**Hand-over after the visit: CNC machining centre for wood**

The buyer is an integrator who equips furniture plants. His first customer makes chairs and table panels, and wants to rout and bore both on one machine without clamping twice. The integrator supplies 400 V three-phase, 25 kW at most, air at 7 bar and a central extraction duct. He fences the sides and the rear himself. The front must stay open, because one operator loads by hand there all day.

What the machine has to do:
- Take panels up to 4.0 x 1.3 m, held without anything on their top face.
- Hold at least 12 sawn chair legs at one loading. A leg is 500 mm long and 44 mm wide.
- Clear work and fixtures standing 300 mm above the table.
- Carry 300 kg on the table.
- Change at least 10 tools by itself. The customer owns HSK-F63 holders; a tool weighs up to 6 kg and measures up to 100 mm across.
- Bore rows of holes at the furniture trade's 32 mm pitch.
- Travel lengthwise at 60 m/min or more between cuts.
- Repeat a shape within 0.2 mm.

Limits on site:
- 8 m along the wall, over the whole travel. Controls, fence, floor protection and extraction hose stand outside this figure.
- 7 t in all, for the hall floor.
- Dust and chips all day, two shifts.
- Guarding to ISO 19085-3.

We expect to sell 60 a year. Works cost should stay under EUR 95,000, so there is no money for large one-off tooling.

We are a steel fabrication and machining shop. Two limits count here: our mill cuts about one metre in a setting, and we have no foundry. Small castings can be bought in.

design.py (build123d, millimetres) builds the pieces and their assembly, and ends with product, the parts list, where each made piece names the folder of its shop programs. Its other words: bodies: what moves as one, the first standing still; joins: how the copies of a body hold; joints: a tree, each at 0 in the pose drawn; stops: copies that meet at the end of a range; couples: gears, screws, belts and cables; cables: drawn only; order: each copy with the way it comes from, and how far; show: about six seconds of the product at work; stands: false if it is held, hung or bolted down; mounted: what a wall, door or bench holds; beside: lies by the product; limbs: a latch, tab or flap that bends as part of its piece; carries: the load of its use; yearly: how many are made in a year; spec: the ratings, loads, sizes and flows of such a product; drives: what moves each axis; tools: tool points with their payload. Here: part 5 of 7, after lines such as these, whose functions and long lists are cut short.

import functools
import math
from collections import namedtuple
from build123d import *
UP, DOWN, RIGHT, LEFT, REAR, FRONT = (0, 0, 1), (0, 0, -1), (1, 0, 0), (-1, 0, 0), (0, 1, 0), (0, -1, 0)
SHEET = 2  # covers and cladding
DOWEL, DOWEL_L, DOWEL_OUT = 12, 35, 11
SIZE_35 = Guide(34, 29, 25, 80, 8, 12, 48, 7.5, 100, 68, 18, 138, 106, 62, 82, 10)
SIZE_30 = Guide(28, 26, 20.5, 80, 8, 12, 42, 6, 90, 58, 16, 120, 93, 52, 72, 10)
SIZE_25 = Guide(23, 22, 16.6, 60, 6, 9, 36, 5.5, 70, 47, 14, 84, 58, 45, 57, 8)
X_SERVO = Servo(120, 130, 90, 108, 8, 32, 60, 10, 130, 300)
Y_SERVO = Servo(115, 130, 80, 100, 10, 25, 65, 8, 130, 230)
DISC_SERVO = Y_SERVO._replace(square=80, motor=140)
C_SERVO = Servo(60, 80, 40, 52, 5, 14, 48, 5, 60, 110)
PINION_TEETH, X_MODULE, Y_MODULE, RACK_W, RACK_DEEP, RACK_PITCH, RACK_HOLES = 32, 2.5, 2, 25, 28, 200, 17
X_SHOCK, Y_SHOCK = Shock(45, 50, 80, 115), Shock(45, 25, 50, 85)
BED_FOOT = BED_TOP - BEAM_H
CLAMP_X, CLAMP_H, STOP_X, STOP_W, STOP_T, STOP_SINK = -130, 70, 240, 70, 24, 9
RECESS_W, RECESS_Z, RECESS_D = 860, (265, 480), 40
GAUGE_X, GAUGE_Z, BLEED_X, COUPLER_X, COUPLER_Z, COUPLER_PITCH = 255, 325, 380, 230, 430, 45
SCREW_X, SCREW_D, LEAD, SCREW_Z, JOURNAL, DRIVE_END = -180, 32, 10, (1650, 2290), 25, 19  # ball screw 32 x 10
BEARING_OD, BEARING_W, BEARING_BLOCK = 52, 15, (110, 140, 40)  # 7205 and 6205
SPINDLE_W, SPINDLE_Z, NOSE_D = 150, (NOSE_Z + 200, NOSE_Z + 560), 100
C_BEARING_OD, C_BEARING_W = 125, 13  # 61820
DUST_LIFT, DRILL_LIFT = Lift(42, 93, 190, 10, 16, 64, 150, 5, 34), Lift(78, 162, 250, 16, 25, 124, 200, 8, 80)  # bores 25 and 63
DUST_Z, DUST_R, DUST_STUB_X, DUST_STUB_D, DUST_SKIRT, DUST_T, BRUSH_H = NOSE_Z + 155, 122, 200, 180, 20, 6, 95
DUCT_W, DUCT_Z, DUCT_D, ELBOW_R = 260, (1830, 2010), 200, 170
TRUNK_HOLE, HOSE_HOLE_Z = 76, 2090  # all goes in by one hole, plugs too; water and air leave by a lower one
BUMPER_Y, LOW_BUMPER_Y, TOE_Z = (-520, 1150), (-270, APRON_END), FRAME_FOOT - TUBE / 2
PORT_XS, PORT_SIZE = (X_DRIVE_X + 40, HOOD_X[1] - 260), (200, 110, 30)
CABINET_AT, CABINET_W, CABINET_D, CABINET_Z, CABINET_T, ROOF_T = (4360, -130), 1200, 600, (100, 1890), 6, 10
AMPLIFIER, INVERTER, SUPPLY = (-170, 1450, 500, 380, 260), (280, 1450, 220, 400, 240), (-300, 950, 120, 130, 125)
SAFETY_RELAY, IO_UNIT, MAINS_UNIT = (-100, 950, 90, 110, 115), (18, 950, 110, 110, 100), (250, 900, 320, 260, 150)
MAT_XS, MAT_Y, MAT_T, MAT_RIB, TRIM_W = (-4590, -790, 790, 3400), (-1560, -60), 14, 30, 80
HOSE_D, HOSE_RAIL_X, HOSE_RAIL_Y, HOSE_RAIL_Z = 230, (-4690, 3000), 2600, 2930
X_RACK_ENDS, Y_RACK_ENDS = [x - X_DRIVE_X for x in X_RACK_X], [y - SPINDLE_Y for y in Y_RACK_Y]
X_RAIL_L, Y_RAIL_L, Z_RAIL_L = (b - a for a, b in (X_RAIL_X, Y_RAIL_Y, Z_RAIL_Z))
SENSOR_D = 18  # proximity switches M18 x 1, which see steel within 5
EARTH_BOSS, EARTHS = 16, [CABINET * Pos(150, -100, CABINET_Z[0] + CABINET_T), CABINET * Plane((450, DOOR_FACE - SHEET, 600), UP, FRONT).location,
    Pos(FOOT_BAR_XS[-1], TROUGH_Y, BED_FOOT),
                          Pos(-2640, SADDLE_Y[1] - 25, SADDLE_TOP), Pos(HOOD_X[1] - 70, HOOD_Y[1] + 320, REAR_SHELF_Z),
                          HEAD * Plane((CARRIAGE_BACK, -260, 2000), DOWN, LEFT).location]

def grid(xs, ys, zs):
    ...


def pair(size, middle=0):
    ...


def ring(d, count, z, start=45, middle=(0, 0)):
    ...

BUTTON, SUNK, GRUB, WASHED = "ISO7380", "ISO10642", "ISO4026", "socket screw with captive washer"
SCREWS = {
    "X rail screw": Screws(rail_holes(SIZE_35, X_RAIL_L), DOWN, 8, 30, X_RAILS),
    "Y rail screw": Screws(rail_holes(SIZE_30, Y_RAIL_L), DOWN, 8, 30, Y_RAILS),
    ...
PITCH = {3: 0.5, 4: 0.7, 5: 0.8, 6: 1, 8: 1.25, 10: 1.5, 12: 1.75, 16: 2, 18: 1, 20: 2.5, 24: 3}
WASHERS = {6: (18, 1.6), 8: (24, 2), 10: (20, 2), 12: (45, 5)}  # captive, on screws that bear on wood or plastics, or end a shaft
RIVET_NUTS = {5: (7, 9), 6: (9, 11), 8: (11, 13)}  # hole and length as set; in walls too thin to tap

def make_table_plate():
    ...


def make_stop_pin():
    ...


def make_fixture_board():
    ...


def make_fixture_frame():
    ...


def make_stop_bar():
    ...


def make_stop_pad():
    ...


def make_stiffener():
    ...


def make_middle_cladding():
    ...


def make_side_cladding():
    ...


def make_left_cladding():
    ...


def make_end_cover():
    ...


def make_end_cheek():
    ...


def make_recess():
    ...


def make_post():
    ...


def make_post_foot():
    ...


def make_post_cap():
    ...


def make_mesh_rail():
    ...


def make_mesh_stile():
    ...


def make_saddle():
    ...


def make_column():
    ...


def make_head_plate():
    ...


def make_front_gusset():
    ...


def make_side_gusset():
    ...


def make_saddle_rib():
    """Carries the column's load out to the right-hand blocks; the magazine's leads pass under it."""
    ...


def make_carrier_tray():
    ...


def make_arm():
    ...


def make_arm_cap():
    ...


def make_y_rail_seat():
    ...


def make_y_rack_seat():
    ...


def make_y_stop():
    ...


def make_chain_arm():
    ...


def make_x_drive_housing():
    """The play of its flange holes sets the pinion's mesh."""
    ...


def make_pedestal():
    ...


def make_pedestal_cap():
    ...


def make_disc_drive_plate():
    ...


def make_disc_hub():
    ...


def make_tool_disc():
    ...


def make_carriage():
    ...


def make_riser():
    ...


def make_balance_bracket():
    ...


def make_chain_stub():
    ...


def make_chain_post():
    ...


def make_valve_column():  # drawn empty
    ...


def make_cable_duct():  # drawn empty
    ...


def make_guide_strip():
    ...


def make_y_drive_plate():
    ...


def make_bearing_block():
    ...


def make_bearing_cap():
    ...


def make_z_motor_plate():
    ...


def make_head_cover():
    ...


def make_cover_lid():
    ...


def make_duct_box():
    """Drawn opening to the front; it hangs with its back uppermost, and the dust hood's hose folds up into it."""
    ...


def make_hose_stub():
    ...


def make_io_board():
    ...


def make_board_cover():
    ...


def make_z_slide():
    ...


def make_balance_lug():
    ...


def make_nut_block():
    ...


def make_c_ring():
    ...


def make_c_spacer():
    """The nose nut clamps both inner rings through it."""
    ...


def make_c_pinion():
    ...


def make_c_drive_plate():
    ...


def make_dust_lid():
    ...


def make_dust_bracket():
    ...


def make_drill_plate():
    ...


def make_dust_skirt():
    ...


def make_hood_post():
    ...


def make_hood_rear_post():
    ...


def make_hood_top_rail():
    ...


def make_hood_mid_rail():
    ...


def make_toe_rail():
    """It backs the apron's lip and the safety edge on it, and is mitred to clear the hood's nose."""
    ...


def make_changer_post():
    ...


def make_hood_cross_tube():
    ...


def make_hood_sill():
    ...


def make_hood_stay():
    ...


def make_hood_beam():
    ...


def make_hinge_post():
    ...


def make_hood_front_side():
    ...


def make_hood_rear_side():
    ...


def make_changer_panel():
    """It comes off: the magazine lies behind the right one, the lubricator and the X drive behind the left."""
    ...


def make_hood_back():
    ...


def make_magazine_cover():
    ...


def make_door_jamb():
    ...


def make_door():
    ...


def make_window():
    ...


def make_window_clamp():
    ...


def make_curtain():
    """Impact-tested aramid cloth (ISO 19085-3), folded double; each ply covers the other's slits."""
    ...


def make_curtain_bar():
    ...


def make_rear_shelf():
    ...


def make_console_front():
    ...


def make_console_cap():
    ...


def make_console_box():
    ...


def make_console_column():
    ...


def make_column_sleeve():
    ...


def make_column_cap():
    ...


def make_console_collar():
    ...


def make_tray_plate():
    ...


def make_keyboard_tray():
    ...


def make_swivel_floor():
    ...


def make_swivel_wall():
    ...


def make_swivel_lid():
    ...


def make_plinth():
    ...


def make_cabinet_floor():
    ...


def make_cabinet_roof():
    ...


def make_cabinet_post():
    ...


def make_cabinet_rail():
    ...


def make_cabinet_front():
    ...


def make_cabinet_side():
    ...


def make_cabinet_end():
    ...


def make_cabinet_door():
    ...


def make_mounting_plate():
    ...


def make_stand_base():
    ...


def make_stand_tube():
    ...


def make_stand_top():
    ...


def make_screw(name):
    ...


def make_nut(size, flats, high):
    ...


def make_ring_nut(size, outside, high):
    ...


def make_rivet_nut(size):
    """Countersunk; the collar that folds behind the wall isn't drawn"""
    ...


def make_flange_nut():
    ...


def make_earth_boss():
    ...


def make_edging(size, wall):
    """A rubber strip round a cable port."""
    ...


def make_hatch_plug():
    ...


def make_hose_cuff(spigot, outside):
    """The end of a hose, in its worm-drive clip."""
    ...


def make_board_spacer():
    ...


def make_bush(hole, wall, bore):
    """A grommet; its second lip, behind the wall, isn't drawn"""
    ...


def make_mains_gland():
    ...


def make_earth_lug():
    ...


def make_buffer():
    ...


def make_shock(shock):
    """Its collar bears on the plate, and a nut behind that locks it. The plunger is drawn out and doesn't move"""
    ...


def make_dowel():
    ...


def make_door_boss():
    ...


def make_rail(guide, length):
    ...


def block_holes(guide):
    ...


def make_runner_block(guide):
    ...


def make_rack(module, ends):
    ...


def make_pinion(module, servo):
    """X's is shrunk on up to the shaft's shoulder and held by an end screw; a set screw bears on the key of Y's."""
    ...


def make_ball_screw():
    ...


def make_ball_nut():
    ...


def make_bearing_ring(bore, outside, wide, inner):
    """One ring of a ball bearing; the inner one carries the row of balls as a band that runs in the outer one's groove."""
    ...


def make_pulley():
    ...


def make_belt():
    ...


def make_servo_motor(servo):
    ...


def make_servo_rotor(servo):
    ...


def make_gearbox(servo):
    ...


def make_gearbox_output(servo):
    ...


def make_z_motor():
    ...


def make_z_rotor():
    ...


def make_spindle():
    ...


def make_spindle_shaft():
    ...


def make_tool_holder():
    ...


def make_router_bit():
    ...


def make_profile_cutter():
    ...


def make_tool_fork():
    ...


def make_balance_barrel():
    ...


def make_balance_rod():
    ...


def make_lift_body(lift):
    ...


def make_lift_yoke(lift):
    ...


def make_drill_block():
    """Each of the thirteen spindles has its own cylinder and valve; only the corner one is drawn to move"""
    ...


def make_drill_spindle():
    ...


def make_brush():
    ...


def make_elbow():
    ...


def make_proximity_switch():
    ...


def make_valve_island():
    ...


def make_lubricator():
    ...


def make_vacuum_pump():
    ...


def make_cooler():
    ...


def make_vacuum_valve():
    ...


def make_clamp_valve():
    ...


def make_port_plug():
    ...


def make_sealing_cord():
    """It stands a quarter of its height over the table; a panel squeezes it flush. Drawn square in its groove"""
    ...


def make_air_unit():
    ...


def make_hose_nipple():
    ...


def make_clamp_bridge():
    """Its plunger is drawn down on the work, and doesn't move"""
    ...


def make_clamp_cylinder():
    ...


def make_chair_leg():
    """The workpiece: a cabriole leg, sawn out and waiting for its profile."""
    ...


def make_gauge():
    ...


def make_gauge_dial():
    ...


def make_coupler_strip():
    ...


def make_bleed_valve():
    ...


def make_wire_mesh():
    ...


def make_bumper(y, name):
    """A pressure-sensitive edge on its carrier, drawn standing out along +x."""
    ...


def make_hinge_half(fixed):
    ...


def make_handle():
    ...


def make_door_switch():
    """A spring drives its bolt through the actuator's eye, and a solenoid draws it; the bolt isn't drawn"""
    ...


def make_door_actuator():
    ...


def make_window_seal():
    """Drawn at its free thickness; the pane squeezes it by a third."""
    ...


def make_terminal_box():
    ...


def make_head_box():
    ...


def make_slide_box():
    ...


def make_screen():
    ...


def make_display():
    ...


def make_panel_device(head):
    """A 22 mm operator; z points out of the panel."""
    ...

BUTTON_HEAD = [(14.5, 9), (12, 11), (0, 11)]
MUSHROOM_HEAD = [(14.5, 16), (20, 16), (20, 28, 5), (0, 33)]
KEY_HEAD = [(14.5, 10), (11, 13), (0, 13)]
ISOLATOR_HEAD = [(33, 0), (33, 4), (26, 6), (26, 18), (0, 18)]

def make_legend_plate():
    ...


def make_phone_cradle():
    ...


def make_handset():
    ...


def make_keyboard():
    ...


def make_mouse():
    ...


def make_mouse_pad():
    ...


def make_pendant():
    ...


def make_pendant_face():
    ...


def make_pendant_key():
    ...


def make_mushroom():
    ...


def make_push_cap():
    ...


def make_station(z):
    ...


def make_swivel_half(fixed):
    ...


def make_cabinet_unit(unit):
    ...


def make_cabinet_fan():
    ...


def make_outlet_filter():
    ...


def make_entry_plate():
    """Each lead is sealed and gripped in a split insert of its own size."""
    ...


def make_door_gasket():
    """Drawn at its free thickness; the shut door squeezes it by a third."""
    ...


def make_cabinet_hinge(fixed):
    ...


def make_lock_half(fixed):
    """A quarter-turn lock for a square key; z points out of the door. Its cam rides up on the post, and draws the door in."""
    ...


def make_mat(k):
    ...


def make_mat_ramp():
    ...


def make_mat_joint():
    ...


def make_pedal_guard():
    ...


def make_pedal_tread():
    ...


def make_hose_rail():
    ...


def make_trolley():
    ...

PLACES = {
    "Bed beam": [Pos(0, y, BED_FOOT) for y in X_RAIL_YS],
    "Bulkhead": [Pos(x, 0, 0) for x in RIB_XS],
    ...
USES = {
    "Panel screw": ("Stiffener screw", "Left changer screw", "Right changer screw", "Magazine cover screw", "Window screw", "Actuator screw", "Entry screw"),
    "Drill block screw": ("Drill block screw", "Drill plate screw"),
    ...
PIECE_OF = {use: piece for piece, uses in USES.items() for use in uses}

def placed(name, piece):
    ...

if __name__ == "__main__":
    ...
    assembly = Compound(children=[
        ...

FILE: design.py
        *placed("Y rail", make_rail(SIZE_30, Y_RAIL_L)),  # Y rail
        *placed("Y block", make_runner_block(SIZE_30)),  # Y block
        *placed("Z rail", make_rail(SIZE_25, Z_RAIL_L)),  # Z rail
        *placed("Z block", make_runner_block(SIZE_25)),  # Z block
        *placed("X rack", make_rack(X_MODULE, X_RACK_ENDS)),  # X rack
        *placed("X pinion", make_pinion(X_MODULE, X_SERVO)),  # X pinion
        *placed("Y rack", make_rack(Y_MODULE, Y_RACK_ENDS)),  # Y rack
        *placed("Y pinion", make_pinion(Y_MODULE, Y_SERVO)),  # Y pinion
        *placed("X motor", make_servo_motor(X_SERVO)),  # X motor
        *placed("X rotor", make_servo_rotor(X_SERVO)),  # X rotor
        *placed("X gearbox", make_gearbox(X_SERVO)),  # X gearbox
        *placed("X output shaft", make_gearbox_output(X_SERVO)),  # X output shaft
        *placed("Y motor", make_servo_motor(Y_SERVO)),  # Y motor
        *placed("Y rotor", make_servo_rotor(Y_SERVO)),  # Y rotor
        *placed("Y gearbox", make_gearbox(Y_SERVO)),  # Y gearbox
        *placed("Y output shaft", make_gearbox_output(Y_SERVO)),  # Y output shaft
        *placed("Disc motor", make_servo_motor(DISC_SERVO)),  # Disc motor
        *placed("Disc rotor", make_servo_rotor(DISC_SERVO)),  # Disc rotor
        *placed("Disc gearbox", make_gearbox(DISC_SERVO)),  # Disc gearbox
        *placed("Disc output shaft", make_gearbox_output(DISC_SERVO)),  # Disc output shaft
        *placed("C motor", make_servo_motor(C_SERVO)),  # C motor
        *placed("C rotor", make_servo_rotor(C_SERVO)),  # C rotor
        *placed("C gearbox", make_gearbox(C_SERVO)),  # C gearbox
        *placed("C output shaft", make_gearbox_output(C_SERVO)),  # C output shaft
        *placed("X buffer", make_shock(X_SHOCK)),  # X buffer
        *placed("Buffer nut", make_ring_nut(X_SHOCK.d, 58, 10)),  # Buffer nut
        *placed("Table plate", make_table_plate()),  # Table plate
        *placed("Hose nipple", make_hose_nipple()),  # Hose nipple
        *placed("Port plug", make_port_plug()),  # Port plug
        *placed("Sealing cord", make_sealing_cord()),  # Sealing cord
        *placed("Stop pin", make_stop_pin()),  # Stop pin
        *placed("Vacuum pump", make_vacuum_pump()),  # Vacuum pump
        *placed("Cooler", make_cooler()),  # Cooler
        *placed("Vacuum valve", make_vacuum_valve()),  # Vacuum valve
        *placed("Clamp valve", make_clamp_valve()),  # Clamp valve
        *placed("Air unit", make_air_unit()),  # Air unit
        *placed("Fixture board", make_fixture_board()),  # Fixture board
        *placed("Fixture frame", make_fixture_frame()),  # Fixture frame
        *placed("Chair leg", make_chair_leg()),  # Chair leg
        *placed("Stop bar", make_stop_bar()),  # Stop bar
        *placed("Stop pad", make_stop_pad()),  # Stop pad
        *placed("Clamp bridge", make_clamp_bridge()),  # Clamp bridge
        *placed("Clamp cylinder", make_clamp_cylinder()),  # Clamp cylinder
        *placed("Middle cladding", make_middle_cladding()),  # Middle cladding
        *placed("Side cladding", make_side_cladding()),  # Side cladding
        *placed("Stiffener", make_stiffener()),  # Stiffener
        *placed("Left cladding", make_left_cladding()),  # Left cladding
        *placed("End cover", make_end_cover()),  # End cover
        *placed("End cheek", make_end_cheek()),  # End cheek
        *placed("Recess", make_recess()),  # Recess
        *placed("Gauge", make_gauge()),  # Gauge
        *placed("Gauge dial", make_gauge_dial()),  # Gauge dial
        *placed("Gauge nut", make_ring_nut(60, 76, 8)),  # Gauge nut
        *placed("Coupler strip", make_coupler_strip()),  # Coupler strip
        *placed("Bleed valve", make_bleed_valve()),  # Bleed valve
        *placed("Bleed nut", make_nut(10, 16, 5)),  # Bleed nut
        *placed("Post", make_post()),  # Post
        *placed("Post nut", make_rivet_nut(8)),  # Post nut
        *placed("Post foot", make_post_foot()),  # Post foot
        *placed("Post cap", make_post_cap()),  # Post cap
        *placed("Mesh rail", make_mesh_rail()),  # Mesh rail
        *placed("Mesh stile", make_mesh_stile()),  # Mesh stile
        *placed("Wire mesh", make_wire_mesh()),  # Wire mesh
        *placed("X cam screw", make_screw("X cam screw")),  # X cam screw
        *placed("X rail screw", make_screw("X rail screw")),  # X rail screw
        *placed("X rack screw", make_screw("X rack screw")),  # X rack screw
        *placed("Table screw", make_screw("Table screw")),  # Table screw
        *placed("Board screw", make_screw("Board screw")),  # Board screw
        *placed("Frame screw", make_screw("Frame screw")),  # Frame screw
        *placed("Clamp screw", make_screw("Clamp screw")),  # Clamp screw
        *placed("Stop screw", make_screw("Stop screw")),  # Stop screw
        *placed("Cladding screw", make_screw("Cladding screw")),  # Cladding screw
        *placed("Panel screw", make_screw("Stiffener screw")),  # Panel screw
        *placed("End cover screw", make_screw("End cover screw")),  # End cover screw
        *placed("Coupler screw", make_screw("Coupler screw")),  # Coupler screw

        *placed("Left mesh screw", make_screw("Left mesh screw")),  # Left mesh screw
        *placed("Right mesh screw", make_screw("Right mesh screw")),  # Right mesh screw
        *placed("Trough screw", make_screw("Trough screw")),  # Trough screw
        *placed("Pump screw", make_screw("Pump screw")),  # Pump screw
        *placed("Cooler screw", make_screw("Cooler screw")),  # Cooler screw
        *placed("Valve screw", make_screw("Valve screw")),  # Valve screw
        *placed("Plinth", make_plinth()),  # Plinth
        *placed("Cabinet floor", make_cabinet_floor()),  # Cabinet floor
        *placed("Entry plate", make_entry_plate()),  # Entry plate
        *placed("Cabinet roof", make_cabinet_roof()),  # Cabinet roof
        *placed("Cabinet post", make_cabinet_post()),  # Cabinet post
        *placed("Cabinet rail", make_cabinet_rail()),  # Cabinet rail
        *placed("Cabinet nut", make_rivet_nut(6)),  # Cabinet nut
        *placed("Plate nut", make_rivet_nut(6)),  # Plate nut
        *placed("Cabinet front", make_cabinet_front()),  # Cabinet front
        *placed("Cabinet side", make_cabinet_side()),  # Cabinet side
        *placed("Cabinet end", make_cabinet_end()),  # Cabinet end
        *placed("Cabinet door", make_cabinet_door()),  # Cabinet door
        *placed("Door gasket", make_door_gasket()),  # Door gasket
        *placed("Cabinet hinge pin", make_cabinet_hinge(True)),  # Cabinet hinge pin
        *placed("Cabinet hinge eye", make_cabinet_hinge(False)),  # Cabinet hinge eye
        *placed("Lock housing", make_lock_half(True)),  # Lock housing
        *placed("Lock cam", make_lock_half(False)),  # Lock cam
        *placed("Isolator handle", make_panel_device(ISOLATOR_HEAD)),  # Isolator handle
        *placed("Isolator nut", make_ring_nut(22, 30, 6)),  # Isolator nut
        *placed("Mounting plate", make_mounting_plate()),  # Mounting plate
        *placed("Amplifiers", make_cabinet_unit(AMPLIFIER)),  # Amplifiers
        *placed("Inverter", make_cabinet_unit(INVERTER)),  # Inverter
        *placed("Power supply", make_cabinet_unit(SUPPLY)),  # Power supply
        *placed("Safety relay", make_cabinet_unit(SAFETY_RELAY)),  # Safety relay
        *placed("IO unit", make_cabinet_unit(IO_UNIT)),  # IO unit
        *placed("Mains unit", make_cabinet_unit(MAINS_UNIT)),  # Mains unit
        *placed("Roof grommet", make_bush(40, ROOF_T, 30)),  # Roof grommet
        *placed("Mains gland", make_mains_gland()),  # Mains gland
        *placed("Gland nut", make_nut(32, 41, 7)),  # Gland nut
        *placed("Earth boss", make_earth_boss()),  # Earth boss
        *placed("Earth screw", make_screw("Earth screw")),  # Earth screw
        *placed("Earth lug", make_earth_lug()),  # Earth lug
        *placed("Cabinet fan", make_cabinet_fan()),  # Cabinet fan
        *placed("Outlet filter", make_outlet_filter()),  # Outlet filter
        *placed("Swivel base", make_swivel_half(True)),  # Swivel base
        *placed("Swivel head", make_swivel_half(False)),  # Swivel head
        *placed("Left mat", make_mat(0)),  # Left mat
        *placed("Middle mat", make_mat(1)),  # Middle mat
        *placed("Right mat", make_mat(2)),  # Right mat
        *placed("Mat ramp", make_mat_ramp()),  # Mat ramp
        *placed("Mat joint", make_mat_joint()),  # Mat joint
        *placed("Pedal guard", make_pedal_guard()),  # Pedal guard
        *placed("Pedal tread", make_pedal_tread()),  # Pedal tread
        *placed("Stand base", make_stand_base()),  # Stand base
        *placed("Stand tube", make_stand_tube()),  # Stand tube
        *placed("Stand top", make_stand_top()),  # Stand top
        *placed("Station base", make_station((4, 24))),  # Station base
        *placed("Station lid", make_station((24, 58))),  # Station lid
        *placed("Station stop", make_mushroom()),  # Station stop
        *placed("Station start", make_push_cap()),  # Station start
        *placed("Station reset", make_push_cap()),  # Station reset
        *placed("Hose rail", make_hose_rail()),  # Hose rail
        *placed("Trolley", make_trolley()),  # Trolley
        *placed("Swivel screw", make_screw("Swivel screw")),  # Swivel screw
        *placed("Mounting plate screw", make_screw("Mounting plate screw")),  # Mounting plate screw
        *placed("Unit screw", make_screw("Unit screw")),  # Unit screw
        *placed("Station screw", make_screw("Station screw")),  # Station screw
        *placed("Fan screw", make_screw("Fan screw")),  # Fan screw
        *placed("Console column", make_console_column()),  # Console column
        *placed("Column sleeve", make_column_sleeve()),  # Column sleeve
        *placed("Console collar", make_console_collar()),  # Console collar
        *placed("Tray plate", make_tray_plate()),  # Tray plate
        *placed("Keyboard tray", make_keyboard_tray()),  # Keyboard tray
        *placed("Swivel floor", make_swivel_floor()),  # Swivel floor
        *placed("Swivel wall", make_swivel_wall()),  # Swivel wall
        *placed("Swivel lid", make_swivel_lid()),  # Swivel lid
        *placed("Hatch plug", make_hatch_plug()),  # Hatch plug
        *placed("Console box", make_console_box()),  # Console box
        *placed("Console nut", make_nut(5, 10, 4)),  # Console nut
        *placed("Column cap", make_column_cap()),  # Column cap
        *placed("Console grommet", make_bush(30, SHEET, 26)),  # Console grommet
        *placed("Column grommet", make_bush(30, 7, 26)),  # Column grommet
        *placed("Console front", make_console_front()),  # Console front
        *placed("Console cap", make_console_cap()),  # Console cap
        *placed("Screen", make_screen()),  # Screen
        *placed("Display", make_display()),  # Display
        *placed("White button", make_panel_device(BUTTON_HEAD)),  # White button
        *placed("Stop button", make_panel_device(MUSHROOM_HEAD)),  # Stop button
        *placed("Yellow button", make_panel_device(BUTTON_HEAD)),  # Yellow button
        *placed("Key switch", make_panel_device(KEY_HEAD)),  # Key switch
        *placed("Button nut", make_ring_nut(22, 30, 6)),  # Button nut
        *placed("Legend plate", make_legend_plate()),  # Legend plate
        *placed("Phone cradle", make_phone_cradle()),  # Phone cradle
        *placed("Handset", make_handset()),  # Handset
        *placed("Keyboard", make_keyboard()),  # Keyboard
        *placed("Mouse pad", make_mouse_pad()),  # Mouse pad
        *placed("Mouse", make_mouse()),  # Mouse
        *placed("Pendant", make_pendant()),  # Pendant
        *placed("Pendant face", make_pendant_face()),  # Pendant face
        *placed("Pendant stop", make_mushroom()),  # Pendant stop
        *placed("Pendant start", make_pendant_key()),  # Pendant start
        *placed("Screen screw", make_screw("Screen screw")),  # Screen screw
        *placed("Console front screw", make_screw("Console front screw")),  # Console front screw
        *placed("Console cap screw", make_screw("Console cap screw")),  # Console cap screw
        *placed("Collar screw", make_screw("Collar screw")),  # Collar screw
        *placed("Phone screw", make_screw("Phone screw")),  # Phone screw
        *placed("Swivel head screw", make_screw("Swivel head screw")),  # Swivel head screw
        *placed("Saddle", make_saddle()),  # Saddle
        *placed("Dowel pin", make_dowel()),  # Dowel pin
        *placed("Saddle rib", make_saddle_rib()),  # Saddle rib
        *placed("Carrier tray", make_carrier_tray()),  # Carrier tray
        *placed("Column", make_column()),  # Column
        *placed("Head plate", make_head_plate()),  # Head plate
        *placed("Front gusset", make_front_gusset()),  # Front gusset
        *placed("Side gusset", make_side_gusset()),  # Side gusset
        *placed("Arm", make_arm()),  # Arm
        *placed("Arm cap", make_arm_cap()),  # Arm cap
        *placed("Y rail seat", make_y_rail_seat()),  # Y rail seat
        *placed("Y rack seat", make_y_rack_seat()),  # Y rack seat
        *placed("Y stop", make_y_stop()),  # Y stop
        *placed("Chain arm", make_chain_arm()),  # Chain arm
        *placed("Pedestal", make_pedestal()),  # Pedestal
        *placed("Pedestal cap", make_pedestal_cap()),  # Pedestal cap
        *placed("Y buffer", make_shock(Y_SHOCK)),  # Y buffer
        *placed("X drive housing", make_x_drive_housing()),  # X drive housing
        *placed("Disc drive plate", make_disc_drive_plate()),  # Disc drive plate
        *placed("X switch", make_proximity_switch()),  # X switch
        *placed("X switch nut", make_nut(SENSOR_D, 24, 4)),  # X switch nut
        *placed("Lubricator", make_lubricator()),  # Lubricator
        *placed("Hood post", make_hood_post()),  # Hood post
        *placed("Hood rear post", make_hood_rear_post()),  # Hood rear post
        *placed("Hood top rail", make_hood_top_rail()),  # Hood top rail
        *placed("Hood mid rail", make_hood_mid_rail()),  # Hood mid rail
        *placed("Toe rail", make_toe_rail()),  # Toe rail
        *placed("Changer post", make_changer_post()),  # Changer post
        *placed("Rail nut", make_rivet_nut(6)),  # Rail nut
        *placed("Hood cross tube", make_hood_cross_tube()),  # Hood cross tube
        *placed("Hood sill", make_hood_sill()),  # Hood sill
        *placed("Sill nut", make_rivet_nut(5)),  # Sill nut
        *placed("Hinge post", make_hinge_post()),  # Hinge post
        *placed("Hood beam", make_hood_beam()),  # Hood beam
        *placed("Port strip", make_edging(PORT_SIZE, SHEET)),  # Port strip
        *placed("Hood stay", make_hood_stay()),  # Hood stay
        *placed("Hood front side", make_hood_front_side()),  # Hood front side
        *placed("Hood rear side", make_hood_rear_side()),  # Hood rear side
        *placed("Changer panel", make_changer_panel()),  # Changer panel
        *placed("Hood back", make_hood_back()),  # Hood back
        *placed("Magazine cover", make_magazine_cover()),  # Magazine cover
        *placed("Door jamb", make_door_jamb()),  # Door jamb
        *placed("Rear shelf", make_rear_shelf()),  # Rear shelf
        *placed("Terminal box", make_terminal_box()),  # Terminal box
        *placed("Curtain", make_curtain()),  # Curtain
        *placed("Curtain bar", make_curtain_bar()),  # Curtain bar
        *placed("Bumper", make_bumper(BUMPER_Y, "Left bumper screw")),  # Bumper
        *placed("Toe bumper", make_bumper(LOW_BUMPER_Y, "Left toe screw")),  # Toe bumper
        *placed("Toe nut", make_rivet_nut(5)),  # Toe nut
        *placed("Edge grommet", make_bush(8, SHEET, 5)),  # Edge grommet
        *placed("Pedestal grommet", make_bush(16, 6, 9)),  # Pedestal grommet
        *placed("Hinge pin half", make_hinge_half(True)),  # Hinge pin half
        *placed("Hinge eye half", make_hinge_half(False)),  # Hinge eye half
        *placed("Door switch", make_door_switch()),  # Door switch
        *placed("X block screw", make_screw("X block screw")),  # X block screw
        *placed("Y rail screw", make_screw("Y rail screw")),  # Y rail screw
        *placed("Y rack screw", make_screw("Y rack screw")),  # Y rack screw
        *placed("Y cam screw", make_screw("Y cam screw")),  # Y cam screw
        *placed("X housing screw", make_screw("X housing screw")),  # X housing screw
        *placed("Hood beam screw", make_screw("Hood beam screw")),  # Hood beam screw
        *placed("X gearbox screw", make_screw("X gearbox screw")),  # X gearbox screw
        *placed("Disc gearbox screw", make_screw("Disc gearbox screw")),  # Disc gearbox screw
        *placed("Disc plate screw", make_screw("Disc plate screw")),  # Disc plate screw
        *placed("Lubricator screw", make_screw("Lubricator screw")),  # Lubricator screw
        *placed("Stay screw", make_screw("Stay screw")),  # Stay screw
        *placed("Left curtain screw", make_screw("Left curtain screw")),  # Left curtain screw
        *placed("Right curtain screw", make_screw("Right curtain screw")),  # Right curtain screw
        *placed("Left bumper screw", make_screw("Left bumper screw")),  # Left bumper screw
        *placed("Right bumper screw", make_screw("Right bumper screw")),  # Right bumper screw
        *placed("Left toe screw", make_screw("Left toe screw")),  # Left toe screw
        *placed("Right toe screw", make_screw("Right toe screw")),  # Right toe screw
        *placed("Door switch screw", make_screw("Door switch screw")),  # Door switch screw
        *placed("Terminal box screw", make_screw("Terminal box screw")),  # Terminal box screw
        *placed("Door", make_door()),  # Door
        *placed("Door boss", make_door_boss()),  # Door boss
        *placed("Door actuator", make_door_actuator()),  # Door actuator
        *placed("Window", make_window()),  # Window
        *placed("Window seal", make_window_seal()),  # Window seal
        *placed("Window clamp", make_window_clamp()),  # Window clamp
        *placed("Handle", make_handle()),  # Handle
        *placed("Handle screw", make_screw("Handle screw")),  # Handle screw
        *placed("X pinion screw", make_screw("X pinion screw")),  # X pinion screw
        *placed("Y pinion screw", make_screw("Y pinion screw")),  # Y pinion screw
        *placed("C pinion screw", make_screw("C pinion screw")),  # C pinion screw
        *placed("Disc hub", make_disc_hub()),  # Disc hub
        *placed("Tool disc", make_tool_disc()),  # Tool disc
        *placed("Tool fork", make_tool_fork()),  # Tool fork
        *placed("Tool holder", make_tool_holder()),  # Tool holder
        *placed("Router bit", make_router_bit()),  # Router bit
        *placed("Cutter holder", make_tool_holder()),  # Cutter holder
        *placed("Profile cutter", make_profile_cutter()),  # Profile cutter
        *placed("Hub screw", make_screw("Hub screw")),  # Hub screw
        *placed("Disc screw", make_screw("Disc screw")),  # Disc screw
        *placed("Fork screw", make_screw("Fork screw")),  # Fork screw
        *placed("Carriage", make_carriage()),  # Carriage
        *placed("Riser", make_riser()),  # Riser
        *placed("Balance bracket", make_balance_bracket()),  # Balance bracket
        *placed("Chain stub", make_chain_stub()),  # Chain stub
        *placed("Chain post", make_chain_post()),  # Chain post
        *placed("Head box nut", make_rivet_nut(6)),  # Head box nut
        *placed("Post grommet", make_bush(TRUNK_HOLE, 4, TRUNK_HOLE - 6)),  # Post grommet
        *placed("Upright nut", make_rivet_nut(8)),  # Upright nut
        *placed("Head box", make_head_box()),  # Head box
        *placed("Valve column", make_valve_column()),  # Valve column
        *placed("Cable duct", make_cable_duct()),  # Cable duct
        *placed("Guide strip", make_guide_strip()),  # Guide strip
        *placed("Y drive plate", make_y_drive_plate()),  # Y drive plate
        *placed("Y switch", make_proximity_switch()),  # Y switch
        *placed("Switch nut", make_nut(SENSOR_D, 24, 4)),  # Switch nut
        *placed("Z switch", make_proximity_switch()),  # Z switch
        *placed("Bearing block", make_bearing_block()),  # Bearing block
        *placed("Bearing cap", make_bearing_cap()),  # Bearing cap
        *placed("Z buffer", make_buffer()),  # Z buffer
        *placed("Thrust bearing inner", make_bearing_ring(JOURNAL, BEARING_OD, BEARING_W, True)),  # Thrust bearing inner
        *placed("Thrust bearing outer", make_bearing_ring(JOURNAL, BEARING_OD, BEARING_W, False)),  # Thrust bearing outer
        *placed("End bearing inner", make_bearing_ring(JOURNAL, BEARING_OD, BEARING_W, True)),  # End bearing inner
        *placed("End bearing outer", make_bearing_ring(JOURNAL, BEARING_OD, BEARING_W, False)),  # End bearing outer
        *placed("C bearing inner", make_bearing_ring(NOSE_D, C_BEARING_OD, C_BEARING_W, True)),  # C bearing inner
        *placed("C bearing outer", make_bearing_ring(NOSE_D, C_BEARING_OD, C_BEARING_W, False)),  # C bearing outer
        *placed("Ball screw", make_ball_screw()),  # Ball screw
        *placed("Ball nut", make_ball_nut()),  # Ball nut
        *placed("Screw lock nut", make_ring_nut(JOURNAL, 35, 20)),  # Screw lock nut
        *placed("Screw pulley", make_pulley()),  # Screw pulley
        *placed("Motor pulley", make_pulley()),  # Motor pulley
        *placed("Belt", make_belt()),  # Belt
        *placed("Z motor plate", make_z_motor_plate()),  # Z motor plate
        *placed("Z motor nut", make_flange_nut()),  # Z motor nut
        *placed("Z motor", make_z_motor()),  # Z motor
        *placed("Z rotor", make_z_rotor()),  # Z rotor
        *placed("Balance barrel", make_balance_barrel()),  # Balance barrel
        *placed("Balance rod", make_balance_rod()),  # Balance rod
        *placed("Rod nut", make_nut(16, 24, 8)),  # Rod nut
        *placed("Head cover", make_head_cover()),  # Head cover
        *placed("Cover lid", make_cover_lid()),  # Cover lid
        *placed("Duct box", make_duct_box()),  # Duct box
        *placed("Duct stub", make_hose_stub()),  # Duct stub
        *placed("Stub cuff", make_hose_cuff(DUST_STUB_D, DUST_STUB_D + 6)),  # Stub cuff
        *placed("Elbow cuff", make_hose_cuff(DUCT_D, HOSE_D)),  # Elbow cuff
        *placed("Elbow", make_elbow()),  # Elbow
        *placed("Elbow nut", make_nut(5, 10, 4)),  # Elbow nut
        *placed("Valve island", make_valve_island()),  # Valve island
        *placed("IO board", make_io_board()),  # IO board
        *placed("Board spacer", make_board_spacer()),  # Board spacer
        *placed("Board cover", make_board_cover()),  # Board cover
        *placed("Y block screw", make_screw("Y block screw")),  # Y block screw
        *placed("Z rail screw", make_screw("Z rail screw")),  # Z rail screw
        *placed("Y gearbox screw", make_screw("Y gearbox screw")),  # Y gearbox screw
        *placed("Y plate screw", make_screw("Y plate screw")),  # Y plate screw
        *placed("Bearing block screw", make_screw("Bearing block screw")),  # Bearing block screw
        *placed("Bearing cap screw", make_screw("Bearing cap screw")),  # Bearing cap screw
        *placed("Motor plate screw", make_screw("Motor plate screw")),  # Motor plate screw
        *placed("Z motor screw", make_screw("Z motor screw")),  # Z motor screw
        *placed("Balance screw", make_screw("Balance screw")),  # Balance screw
        *placed("Front cover screw", make_screw("Front cover screw")),  # Front cover screw
        *placed("Rear cover screw", make_screw("Rear cover screw")),  # Rear cover screw
        *placed("Elbow screw", make_screw("Elbow screw")),  # Elbow screw
        *placed("Valve column screw", make_screw("Valve column screw")),  # Valve column screw
        *placed("Cable duct screw", make_screw("Cable duct screw")),  # Cable duct screw
        *placed("Guide strip screw", make_screw("Guide strip screw")),  # Guide strip screw
        *placed("Valve island screw", make_screw("Valve island screw")),  # Valve island screw
        *placed("Board spacer screw", make_screw("Board spacer screw")),  # Board spacer screw
        *placed("Board cover screw", make_screw("Board cover screw")),  # Board cover screw
        *placed("Head box screw", make_screw("Head box screw")),  # Head box screw
        *placed("Screw pulley screw", make_screw("Screw pulley screw")),  # Screw pulley screw
        *placed("Motor pulley screw", make_screw("Motor pulley screw")),  # Motor pulley screw
        *placed("Z slide", make_z_slide()),  # Z slide
        *placed("Slide box", make_slide_box()),  # Slide box
        *placed("Balance lug", make_balance_lug()),  # Balance lug
        *placed("Nut block", make_nut_block()),  # Nut block
        *placed("Spindle", make_spindle()),  # Spindle
        *placed("Spindle shaft", make_spindle_shaft()),  # Spindle shaft
        *placed("Spindle holder", make_tool_holder()),  # Spindle holder
        *placed("Spindle bit", make_router_bit()),  # Spindle bit
        *placed("Nose nut", make_ring_nut(NOSE_D, 112, 15)),  # Nose nut
        *placed("C ring", make_c_ring()),  # C ring
        *placed("C spacer", make_c_spacer()),  # C spacer
        *placed("C pinion", make_c_pinion()),  # C pinion
        *placed("C drive plate", make_c_drive_plate()),  # C drive plate
        *placed("Dust lift", make_lift_body(DUST_LIFT)),  # Dust lift
        *placed("Dust yoke", make_lift_yoke(DUST_LIFT)),  # Dust yoke
        *placed("Drill lift", make_lift_body(DRILL_LIFT)),  # Drill lift
        *placed("Drill yoke", make_lift_yoke(DRILL_LIFT)),  # Drill yoke
        *placed("Drill plate", make_drill_plate()),  # Drill plate
        *placed("Z block screw", make_screw("Z block screw")),  # Z block screw
        *placed("C gearbox screw", make_screw("C gearbox screw")),  # C gearbox screw
        *placed("Ball nut screw", make_screw("Ball nut screw")),  # Ball nut screw
        *placed("Nut block screw", make_screw("Nut block screw")),  # Nut block screw
        *placed("Spindle screw", make_screw("Spindle screw")),  # Spindle screw
        *placed("C plate screw", make_screw("C plate screw")),  # C plate screw
        *placed("Dust lift screw", make_screw("Dust lift screw")),  # Dust lift screw
        *placed("Drill lift screw", make_screw("Drill lift screw")),  # Drill lift screw
        *placed("Slide box screw", make_screw("Slide box screw")),  # Slide box screw
        *placed("Dust lid", make_dust_lid()),  # Dust lid
        *placed("Dust bracket", make_dust_bracket()),  # Dust bracket
        *placed("Dust skirt", make_dust_skirt()),  # Dust skirt
        *placed("Dust stub", make_hose_stub()),  # Dust stub
        *placed("Brush", make_brush()),  # Brush
        *placed("Dust lid screw", make_screw("Dust lid screw")),  # Dust lid screw
        *placed("Brush screw", make_screw("Brush screw")),  # Brush screw
        *placed("Rear brush screw", make_screw("Rear brush screw")),  # Rear brush screw
        *placed("Drill block", make_drill_block()),  # Drill block
        *placed("Drill spindle", make_drill_spindle()),  # Drill spindle
        *placed("Drill block screw", make_screw("Drill block screw")),  # Drill block screw
    ])


# ================================================================ the product
FRAME_GREY, LIGHT_GREY, DARK_GREY, WHITE = "#a9adb0 paint", "#c6cace paint", "#4a4d4f paint", "#e3e5ea paint"


def made(folder, material, finish, **words):
    return {"folder": folder, "material": material, "finish": finish, **words}


def bought(name, material, finish, grams, **words):
    return {"bought": name, "material": material, "finish": finish, "grams": grams, **words}


def male(size, start, end, pitch=None):
    return [{"male": True, "d": size, "pitch": pitch or PITCH[size], "from": start, "to": end}]


def female(points, way, size, depth, pitch=None):
    return [{"male": False, "d": size, "pitch": pitch or PITCH[size], "from": p, "to": tuple(Vector(p) + Vector(way) * depth)} for p in points]


def tapped(name, start, depth):
    screws = SCREWS[name]
    return female([tuple(Vector(p) + Vector(screws.way) * start) for p in screws.points], screws.way, screws.size, depth)


def bought_screw(s):
    name = f"{s.kind} M{s.size}x{s.length}"
    if s.kind != WASHED:
        return {"bought": name}
    return bought(name, "steel", "zinc steel", round(0.007 * s.size ** 2 * (s.length + 2 * s.size)),
        threads=male(s.size, (0, 0, 0), (0, 0, WASHERS[s.size][1] - s.length)))


def numbered(use):
    piece = PIECE_OF.get(use, use)
    uses = USES.get(piece, (use,))
    first = 1 + sum(len(PLACES[other]) for other in uses[:uses.index(use)])
    return [f"{piece}-{first + k}" for k in range(len(PLACES[use]))]


def copies(*names):
    """Every copy of these pieces, or of these uses of one; a name with its number stands for that copy."""
    found = []
    for name in names:
        use, _, number = name.rpartition("-")
        if name in PLACES:
            found += numbered(name)
        else:
            found.append(numbered(use)[int(number) - 1] if use in PLACES and use not in PIECES else name)
    return found


X_UNIT = "AC servo 400 V 4 kW, 13 N m, absolute encoder, spring-applied brake 24 V, with planetary gearbox 10:1, size 120, for 6.6 kN on its shaft"
Y_UNIT = "AC servo 400 V 2 kW, 6.4 N m, absolute encoder, spring-applied brake 24 V, with planetary gearbox 10:1"
DRILL_UNIT = "drill block 400 V 1.7 kW, 11 vertical and 2 horizontal spindles at 32 mm, each on its own air cylinder, with 13 valves on a 24 V bus node"
PIECES = {
    "Bed beam": made("bed_beam", "structural steel S355", FRAME_GREY),
    "Bulkhead": made("bulkhead", "structural steel S355", FRAME_GREY),
    "Deck": made("deck", "structural steel S355", FRAME_GREY),
    "Bed end": made("bed_end", "structural steel S355", FRAME_GREY),
    "X rail seat": made("x_rail_seat", "structural steel S355", FRAME_GREY),
    "X rack seat": made("x_rack_seat", "structural steel S355", FRAME_GREY),
    "Limit cam": made("limit_cam", "mild steel S235", "blackened steel"),
    "Table rib": made("table_rib", "structural steel S355", FRAME_GREY),
    "Front beam": made("front_beam", "structural steel S355", FRAME_GREY),
    "Kick rail": made("kick_rail", "mild steel S235", FRAME_GREY),
    "Cladding boss": made("cladding_boss", "mild steel S235", FRAME_GREY),
    "Bearer": made("bearer", "structural steel S355", FRAME_GREY),
    "Foot bar": made("foot_bar", "structural steel S355", FRAME_GREY),
    "Pump shelf": made("pump_shelf", "mild steel S235", FRAME_GREY),
    "Chain trough": made("chain_trough", "galvanised steel DX51D", "zinc steel"),
    "Levelling foot": bought("machine foot M24, base 160 with anchor hole, 3000 kg", "steel", "zinc steel", 4200,
        threads=male(24, (0, 0, 54), (0, 0, BED_FOOT + 45))),
    "Foot nut": {"bought": "ISO4032 M24"},
    "X rail": bought(f"linear guideway size 35, rail {X_RAIL_L} long with three flanged roller runner blocks", "bearing steel", "ground steel", 36300),
    "X block": bought(f"linear guideway size 35, rail {X_RAIL_L} long with three flanged roller runner blocks", "bearing steel", "ground steel", 2060,
        threads=female(block_holes(SIZE_35), DOWN, SIZE_35.thread, SIZE_35.flange)),
    "Y rail": bought(f"linear guideway size 30, rail {Y_RAIL_L} long with two flanged ball runner blocks", "bearing steel", "ground steel", 11800),
    "Y block": bought(f"linear guideway size 30, rail {Y_RAIL_L} long with two flanged ball runner blocks", "bearing steel", "ground steel", 1440,
        threads=female(block_holes(SIZE_30), DOWN, SIZE_30.thread, SIZE_30.flange)),
    "Z rail": bought(f"linear guideway size 25, rail {Z_RAIL_L} long with two flanged ball runner blocks", "bearing steel", "ground steel", 3080),
    "Z block": bought(f"linear guideway size 25, rail {Z_RAIL_L} long with two flanged ball runner blocks", "bearing steel", "ground steel", 590,
        threads=female(block_holes(SIZE_25), DOWN, SIZE_25.thread, SIZE_25.flange)),
    "X rack": bought("rack and pinion set, module 2.5, 32 teeth, hardened and ground", "steel C45", "blackened steel", 25000),
    "X pinion": bought("rack and pinion set, module 2.5, 32 teeth, hardened and ground", "steel", "ground steel", 1100),
    "Y rack": bought("rack and pinion set, module 2, 32 teeth, hardened and ground", "steel C45", "blackened steel", 10400),
    "Y pinion": bought("rack and pinion set, module 2, 32 teeth, hardened and ground", "steel", "ground steel", 730,
        threads=tapped("Y pinion screw", -0.5, 6.2)),
    "X motor": bought(X_UNIT, "aluminium", "black paint", 15100),
    "X rotor": bought(X_UNIT, "steel", "bright steel", 4200),
    "X gearbox": bought(X_UNIT, "steel", "#33506e paint", 6300, threads=female(ring(X_SERVO.circle, 4, 0), UP, X_SERVO.screw, 2 * X_SERVO.screw)),
    "X output shaft": bought(X_UNIT, "steel", "bright steel", 2200, threads=female([(0, 0, -X_SERVO.reach)], UP, 12, 28)),
    "Y motor": bought(Y_UNIT, "aluminium", "black paint", 9600),
    "Y rotor": bought(Y_UNIT, "steel", "bright steel", 2600),
    "Y gearbox": bought(Y_UNIT, "steel", "#33506e paint", 5600,
        threads=female(ring(Y_SERVO.circle, 4, 0), UP, Y_SERVO.screw, 2 * Y_SERVO.screw)),
    "Y output shaft": bought(Y_UNIT, "steel", "bright steel", 1700),
    "Disc motor": bought("AC servo 400 V 0.75 kW, 2.4 N m, absolute encoder, with planetary gearbox 50:1", "aluminium", "black paint", 2300),
    "Disc rotor": bought("AC servo 400 V 0.75 kW, 2.4 N m, absolute encoder, with planetary gearbox 50:1", "steel", "bright steel", 650),
    "Disc gearbox": bought("AC servo 400 V 0.75 kW, 2.4 N m, absolute encoder, with planetary gearbox 50:1", "steel", "#33506e paint", 6400,
        threads=female(ring(DISC_SERVO.circle, 4, 0), UP, DISC_SERVO.screw, 2 * DISC_SERVO.screw)),
    "Disc output shaft": bought("AC servo 400 V 0.75 kW, 2.4 N m, absolute encoder, with planetary gearbox 50:1", "steel", "bright steel", 1900),
    "C motor": bought("AC servo 400 V 0.2 kW, 0.64 N m, absolute encoder, with planetary gearbox 40:1", "aluminium", "black paint", 850),
    "C rotor": bought("AC servo 400 V 0.2 kW, 0.64 N m, absolute encoder, with planetary gearbox 40:1", "steel", "bright steel", 220),
    "C gearbox": bought("AC servo 400 V 0.2 kW, 0.64 N m, absolute encoder, with planetary gearbox 40:1", "steel", "#33506e paint", 820,
        threads=female(ring(C_SERVO.circle, 4, 0), UP, C_SERVO.screw, 2 * C_SERVO.screw)),
    "C output shaft": bought("AC servo 400 V 0.2 kW, 0.64 N m, absolute encoder, with planetary gearbox 40:1", "steel", "bright steel", 280),
    "X buffer": bought("hydraulic safety shock absorber M45 x 1.5, stroke 50, 1360 J", "steel", "blackened steel", 1400,
        threads=male(X_SHOCK.d, (0, 0, 0), (0, 0, -X_SHOCK.back), 1.5)),
    "Buffer nut": bought("lock ring M45 x 1.5 of a shock absorber", "steel", "blackened steel", 70, threads=female([(0, 0, 0)], UP, X_SHOCK.d, 10, 1.5)),
    "Table plate": made("table_plate", "phenolic laminate", "#8d9178 plastic"),
    "Hose nipple": bought("hose nipple M20 for 25 mm vacuum hose", "brass", "brass", 110, threads=male(20, (0, 0, 0), (0, 0, 18))),
    "Port plug": bought("table plug M20 with hexagon socket and sealing band", "brass", "#8d9178 plastic", 30, threads=male(20, (0, 0, 0), (0, 0, -14))),
    "Sealing cord": bought("closed-cell EPDM sealing cord 8, cut to length", "foam", "black rubber", 25),
    "Stop pin": made("stop_pin", "acetal (POM)", "white plastic"),
    "Vacuum pump": bought("dry vane vacuum pump 140 m3/h, 400 V 4 kW, with filter", "cast iron", "#5d6b78 paint", 125000),
    "Cooler": bought("spindle water cooler 400 V 1.5 kW", "steel", FRAME_GREY, 55000),
    "Vacuum valve": bought("3/2 vacuum solenoid valve G1, 24 V 12 W, with vacuum switch", "aluminium", "aluminium", 1600),
    "Clamp valve": bought("3/2 air solenoid valve G1/4, 24 V 4 W, open without current, with check valve and pressure switch", "aluminium", "aluminium", 450),
    "Air unit": bought("air service unit G1/2, 7 bar: shut-off valve, water separator, regulator and fine filter", "aluminium", "#7f93a8 paint", 2400),
    "Fixture board": made("fixture_board", "plywood", "cherry"),
    "Fixture frame": made("fixture_frame", "aluminium A356", "aluminium"),
    "Chair leg": bought("sawn blank for a chair leg", "beech", "beech", 600, prop=True),
    "Stop bar": made("stop_bar", "beech", "oak"),
    "Stop pad": made("stop_pad", "acetal (POM)", "white plastic"),
    "Clamp bridge": bought("pneumatic bridge clamp, 600 N at 6 bar", "aluminium", "aluminium", 420, threads=female([(0, 0, CLAMP_H)], DOWN, 20, 8, 1)),
    "Clamp cylinder": bought("pneumatic bridge clamp, 600 N at 6 bar", "aluminium", "#2f4a78 paint", 300,
        threads=male(20, (0, 0, CLAMP_H), (0, 0, CLAMP_H - 7), 1)),
    "Middle cladding": made("middle_cladding", "steel DC01", LIGHT_GREY),
    "Side cladding": made("side_cladding", "steel DC01", LIGHT_GREY),
    "Stiffener": made("stiffener", "mild steel S235", LIGHT_GREY),
    "Left cladding": made("left_cladding", "steel DC01", LIGHT_GREY),
    "End cover": made("end_cover", "steel DC01", LIGHT_GREY),
    "End cheek": made("end_cheek", "steel DC01", LIGHT_GREY),
    "Recess": made("recess", "steel DC01", LIGHT_GREY),
    "Gauge": bought("vacuum gauge 100 mm, -1 to 0 bar, for panel mounting", "steel", "black paint", 330, threads=male(60, (0, 0, 0), (0, 0, -18), 1.5)),
    "Gauge dial": bought("vacuum gauge 100 mm, -1 to 0 bar, for panel mounting", "aluminium", "white paint", 30),
    "Gauge nut": bought("ring nut M60 x 1.5", "brass", "brass", 110, threads=female([(0, 0, 0)], UP, 60, 8, 1.5)),
    "Coupler strip": bought("manifold with six quick couplings for clamps", "aluminium", "black plastic", 700,
        threads=female(grid(pair(6 * COUPLER_PITCH), [RECESS_D + SHEET], [0]), REAR, 5, 14)),
    "Bleed valve": bought("needle valve with T handle for panel mounting, M10 x 1", "brass", "grey steel", 50, threads=male(10, (0, 0, 0), (0, 0, -18), 1)),
    "Bleed nut": {"bought": "ISO4035 M10x1"},
    "Post": made("post", "mild steel S235", DARK_GREY),
    "Post nut": bought("blind rivet nut M8, countersunk head", "steel", "zinc steel", 5, threads=female([(0, 0, 0)], DOWN, 8, RIVET_NUTS[8][1])),
    "Post foot": made("post_foot", "mild steel S235", DARK_GREY),
    "Post cap": made("post_cap", "mild steel S235", DARK_GREY),
    "Mesh rail": made("mesh_rail", "mild steel S235", LIGHT_GREY),
    "Mesh stile": made("mesh_stile", "mild steel S235", LIGHT_GREY),
    "Wire mesh": bought("welded wire mesh 45 x 45 x 4, cut to size", "mild steel S235", LIGHT_GREY, 2900),
    "Plinth": made("plinth", "mild steel S235", DARK_GREY),
    "Cabinet floor": made("cabinet_floor", "mild steel S235", LIGHT_GREY),
    "Entry plate": bought("split cable entry plate 450 x 266, IP65, with sealing and strain-relief inserts", "PA6", "#3c4046 plastic", 820),
    "Cabinet roof": made("cabinet_roof", "mild steel S235", LIGHT_GREY),
    "Cabinet post": made("cabinet_post", "mild steel S235", LIGHT_GREY),
    "Cabinet rail": made("cabinet_rail", "mild steel S235", LIGHT_GREY),
    "Cabinet nut": bought("blind rivet nut M6, countersunk head", "steel", "zinc steel", 3, threads=female([(0, 0, 0)], DOWN, 6, RIVET_NUTS[6][1])),
    "Plate nut": bought("blind rivet nut M6, countersunk head", "steel", "zinc steel", 3, threads=female([(0, 0, 0)], DOWN, 6, RIVET_NUTS[6][1])),
    "Cabinet front": made("cabinet_front", "steel DC01", LIGHT_GREY),
    "Cabinet side": made("cabinet_side", "steel DC01", LIGHT_GREY),
    "Cabinet end": made("cabinet_end", "steel DC01", LIGHT_GREY),
    "Cabinet door": made("cabinet_door", "steel DC01", LIGHT_GREY),
    "Door gasket": bought("self-adhesive closed-cell EPDM strip 20 x 6, cut to length", "foam", "black rubber", 100),
    "Cabinet hinge pin": bought("weld-on cabinet hinge 90 x 20 with a captive pin of 10", "mild steel S235", LIGHT_GREY, 170),
    "Cabinet hinge eye": bought("weld-on cabinet hinge 90 x 20 with a captive pin of 10", "mild steel S235", LIGHT_GREY, 110),
    "Lock housing": bought("quarter-turn cabinet lock with cam, for a square key, M22, grip 46, IP65", "zinc", "chrome", 80,
        threads=male(22, (0, 0, -SHEET), (0, 0, 8), 1)),
    "Lock cam": bought("quarter-turn cabinet lock with cam, for a square key, M22, grip 46, IP65", "zinc", "chrome", 85),
    "Isolator handle": bought("door-coupling handle for an isolator, padlockable, 22 mm", "PA6", "#cf3038 plastic", 90,
        threads=male(22, (0, 0, 0), (0, 0, -14), 1)),
    "Isolator nut": bought("ring nut M22 x 1", "PA6", "black plastic", 3, threads=female([(0, 0, 0)], UP, 22, 6, 1)),
    "Mounting plate": made("mounting_plate", "galvanised steel DX51D", "zinc steel"),
    "Amplifiers": bought("five-axis servo amplifier 400 V 32 A with safe stop 1, safe speed and position limits, brake outputs and braking resistor", "steel",
        "#3c4046 paint", 26000),
    "Inverter": bought("spindle inverter 400 V 15 kW with safe stop 1, braking resistor, heat sink and fan", "steel", "#3c4046 paint", 15500),
    "Power supply": bought("DIN rail supply 400 V to 24 V 20 A", "steel", "#3c4046 paint", 1500),
    "Safety relay": bought("two-channel safety controller 24 V with timed outputs and standstill monitor, for mats, edges, guard lock and stop buttons", "steel",
        "#3c4046 paint", 600),
    "IO unit": bought("bus coupler 24 V with 24 inputs and 16 fused outputs of 2 A", "steel", "#3c4046 paint", 450),
    "Mains unit": bought("mains unit 400 V 63 A: isolator, breakers, line filter and contactors", "steel", "#3c4046 paint", 11000),
    "Roof grommet": bought("cable grommet for a hole of 40", "rubber", "black rubber", 10),
    "Mains gland": bought("cable gland M32 x 1.5 with strain relief", "PA6", "#9a9da0 plastic", 45, threads=male(32, (0, 0, 0), (0, 0, -14), 1.5)),
    "Gland nut": bought("lock nut M32 x 1.5", "PA6", "#9a9da0 plastic", 8, threads=female([(0, 0, 0)], UP, 32, 7, 1.5)),
    "Earth boss": bought("weld boss M8, 20 x 16", "mild steel S235", "bright steel", 33, threads=female([(0, 0, 0)], UP, 8, EARTH_BOSS)),
    "Earth lug": bought("earth lug M8 for 16 mm2, with toothed lock washer", "copper", "tin", 12),
    "Cabinet fan": bought("filter fan 255 x 255, 24 V 18 W, 230 m3/h, IP54", "ABS", "#3c4046 plastic", 1700, threads=tapped("Fan screw", SHEET, 10)),
    "Outlet filter": bought("outlet filter 255 x 255 with mat, IP54", "ABS", "#3c4046 plastic", 450, threads=tapped("Fan screw", SHEET, 10)),
    "Swivel base": bought("support arm swivel joint with friction lining and stops", "aluminium", LIGHT_GREY, 260, threads=tapped("Swivel screw", ROOF_T, 12)),
    "Swivel head": bought("support arm swivel joint with friction lining and stops", "aluminium", LIGHT_GREY, 200, threads=female(ring(66, 4, 0), DOWN, 8, 14)),
    "Left mat": bought(f"pressure-sensitive safety mat {MAT_XS[1] - MAT_XS[0]} x 1500, ribbed, 24 V", "rubber NBR", "#33342f rubber", 91000),
    "Middle mat": bought(f"pressure-sensitive safety mat {MAT_XS[2] - MAT_XS[1]} x 1500, ribbed, 24 V", "rubber NBR", "#33342f rubber", 38000),
    "Right mat": bought(f"pressure-sensitive safety mat {MAT_XS[3] - MAT_XS[2]} x 1500, ribbed, 24 V", "rubber NBR", "#33342f rubber", 63000),
    "Mat ramp": bought("ramp profile for safety mats", "aluminium", "aluminium", 9000),
    "Mat joint": bought("joint strip for safety mats", "PVC", "#8f8a62 plastic", 330),
    "Pedal guard": bought("guarded foot switch 24 V", "aluminium", "#b3202a paint", 1500),
    "Pedal tread": bought("guarded foot switch 24 V", "PA6", "black plastic", 450),
    "Stand base": made("stand_base", "mild steel S235", WHITE),
    "Stand tube": made("stand_tube", "mild steel S235", WHITE),
    "Stand top": made("stand_top", "mild steel S235", WHITE),
    "Station base": bought("control station 24 V with emergency stop, start and reset buttons", "PC", "#34363a plastic", 160,
        threads=tapped("Station screw", 4, 14)),
    "Station lid": bought("control station 24 V with emergency stop, start and reset buttons", "PC", "white plastic", 220),
    "Station stop": bought("control station 24 V with emergency stop, start and reset buttons", "PA6", "#e0452a plastic", 40),
    "Station start": bought("control station 24 V with emergency stop, start and reset buttons", "PA6", "#2f9e63 plastic", 15),
    "Station reset": bought("control station 24 V with emergency stop, start and reset buttons", "PA6", "#b9b9b4 plastic", 15),
    "Hose rail": bought("festoon set: C track 60 x 60 x 3 with three trolleys and hose slings", "steel", "#c9c9a0 paint", 38000),
    "Trolley": bought("festoon set: C track 60 x 60 x 3 with three trolleys and hose slings", "steel", "grey steel", 1100),
    "Console column": made("console_column", "mild steel S235", LIGHT_GREY),
    "Column sleeve": made("column_sleeve", "mild steel S235", LIGHT_GREY),

    "Console collar": made("console_collar", "mild steel S235", LIGHT_GREY),
    "Tray plate": made("tray_plate", "mild steel S235", LIGHT_GREY),
    "Keyboard tray": made("keyboard_tray", "steel DC01", WHITE),
    "Swivel floor": made("swivel_floor", "mild steel S235", LIGHT_GREY),
    "Swivel wall": made("swivel_wall", "steel DC01", LIGHT_GREY),
    "Swivel lid": made("swivel_lid", "mild steel S235", LIGHT_GREY),
    "Hatch plug": bought("snap-in hole plug for a hole of 82", "HDPE", "#c6cace plastic", 12),
    "Console box": made("console_box", "steel DC01", WHITE),
    "Console nut": bought("weld nut M5, DIN 929", "mild steel S235", "grey steel", 2, threads=female([(0, 0, 0)], UP, 5, 4)),
    "Column cap": made("column_cap", "mild steel S235", LIGHT_GREY),
    "Console grommet": bought("cable grommet for a hole of 30", "rubber", "black rubber", 7),
    "Column grommet": bought("cable grommet for a hole of 30", "rubber", "black rubber", 7),
    "Console front": made("console_front", "steel DC01", WHITE),
    "Console cap": made("console_cap", "steel DC01", WHITE),
    "Screen": bought("panel PC with 15 inch screen, 24 V 60 W", "aluminium", "#55585f paint", 6200, threads=tapped("Screen screw", SHEET, 7)),
    "Display": bought("panel PC with 15 inch screen, 24 V 60 W", "glass", "#cfdbe2 plastic", 500),
    "White button": bought("22 mm lit button 24 V, control on", "PA6", "white plastic", 45, threads=male(22, (0, 0, 0), (0, 0, -14), 1)),
    "Stop button": bought("22 mm mushroom stop button, two break contacts", "PA6", "#cf3038 plastic", 70, threads=male(22, (0, 0, 0), (0, 0, -14), 1)),
    "Yellow button": bought("22 mm lit button 24 V, reset", "PA6", "#e3d45a plastic", 45, threads=male(22, (0, 0, 0), (0, 0, -14), 1)),
    "Key switch": bought("22 mm key selector 24 V", "zinc", "#44464a plastic", 80, threads=male(22, (0, 0, 0), (0, 0, -14), 1)),
    "Button nut": bought("ring nut M22 x 1", "PA6", "black plastic", 3, threads=female([(0, 0, 0)], UP, 22, 6, 1)),
    "Legend plate": bought("legend plate 30 x 60 for a 22 mm button", "ABS", "#d3d5da plastic", 3),
    "Phone cradle": bought("wall telephone for remote service", "ABS", "#e2dfd6 plastic", 300, threads=tapped("Phone screw", SHEET, 10)),
    "Handset": bought("wall telephone for remote service", "ABS", "#e2dfd6 plastic", 170),
    "Keyboard": bought("PC keyboard, USB", "ABS", "#e4e4d8 plastic", 800),
    "Mouse pad": bought("mouse pad", "PVC", "#4c4b52 plastic", 90),
    "Mouse": bought("PC mouse, USB", "ABS", "#e4e4d8 plastic", 90),
    "Pendant": bought("hand pendant 24 V with emergency stop", "ABS", "#e6cf35 plastic", 520),
    "Pendant face": bought("hand pendant 24 V with emergency stop", "ABS", "#2e2e33 plastic", 90),
    "Pendant stop": bought("hand pendant 24 V with emergency stop", "PA6", "#e0452a plastic", 40),
    "Pendant start": bought("hand pendant 24 V with emergency stop", "PA6", "#58b47c plastic", 10),
    "Saddle": made("saddle", "structural steel S355", FRAME_GREY),
    "Dowel pin": {"bought": f"ISO2338 {DOWEL}x{DOWEL_L}"},
    "Saddle rib": made("saddle_rib", "structural steel S355", FRAME_GREY),
    "Carrier tray": made("carrier_tray", "mild steel S235", FRAME_GREY),
    "Column": made("column", "structural steel S355", FRAME_GREY),
    "Head plate": made("head_plate", "structural steel S355", FRAME_GREY),
    "Front gusset": made("front_gusset", "structural steel S355", FRAME_GREY),
    "Side gusset": made("side_gusset", "structural steel S355", FRAME_GREY),
    "Arm": made("arm", "structural steel S355", FRAME_GREY),
    "Arm cap": made("arm_cap", "structural steel S355", FRAME_GREY),
    "Y rail seat": made("y_rail_seat", "structural steel S355", FRAME_GREY),
    "Y rack seat": made("y_rack_seat", "structural steel S355", FRAME_GREY),
    "Y stop": made("y_stop", "structural steel S355", FRAME_GREY),
    "Chain arm": made("chain_arm", "structural steel S355", FRAME_GREY),
    "Pedestal": made("pedestal", "structural steel S355", FRAME_GREY),
    "Pedestal cap": made("pedestal_cap", "structural steel S355", FRAME_GREY),
    "Y buffer": bought("hydraulic safety shock absorber M45 x 1.5, stroke 25, 680 J", "steel", "blackened steel", 1100,
        threads=male(Y_SHOCK.d, (0, 0, 0), (0, 0, -Y_SHOCK.back), 1.5)),
    "X drive housing": made("x_drive_housing", "steel C45", "blackened steel"),
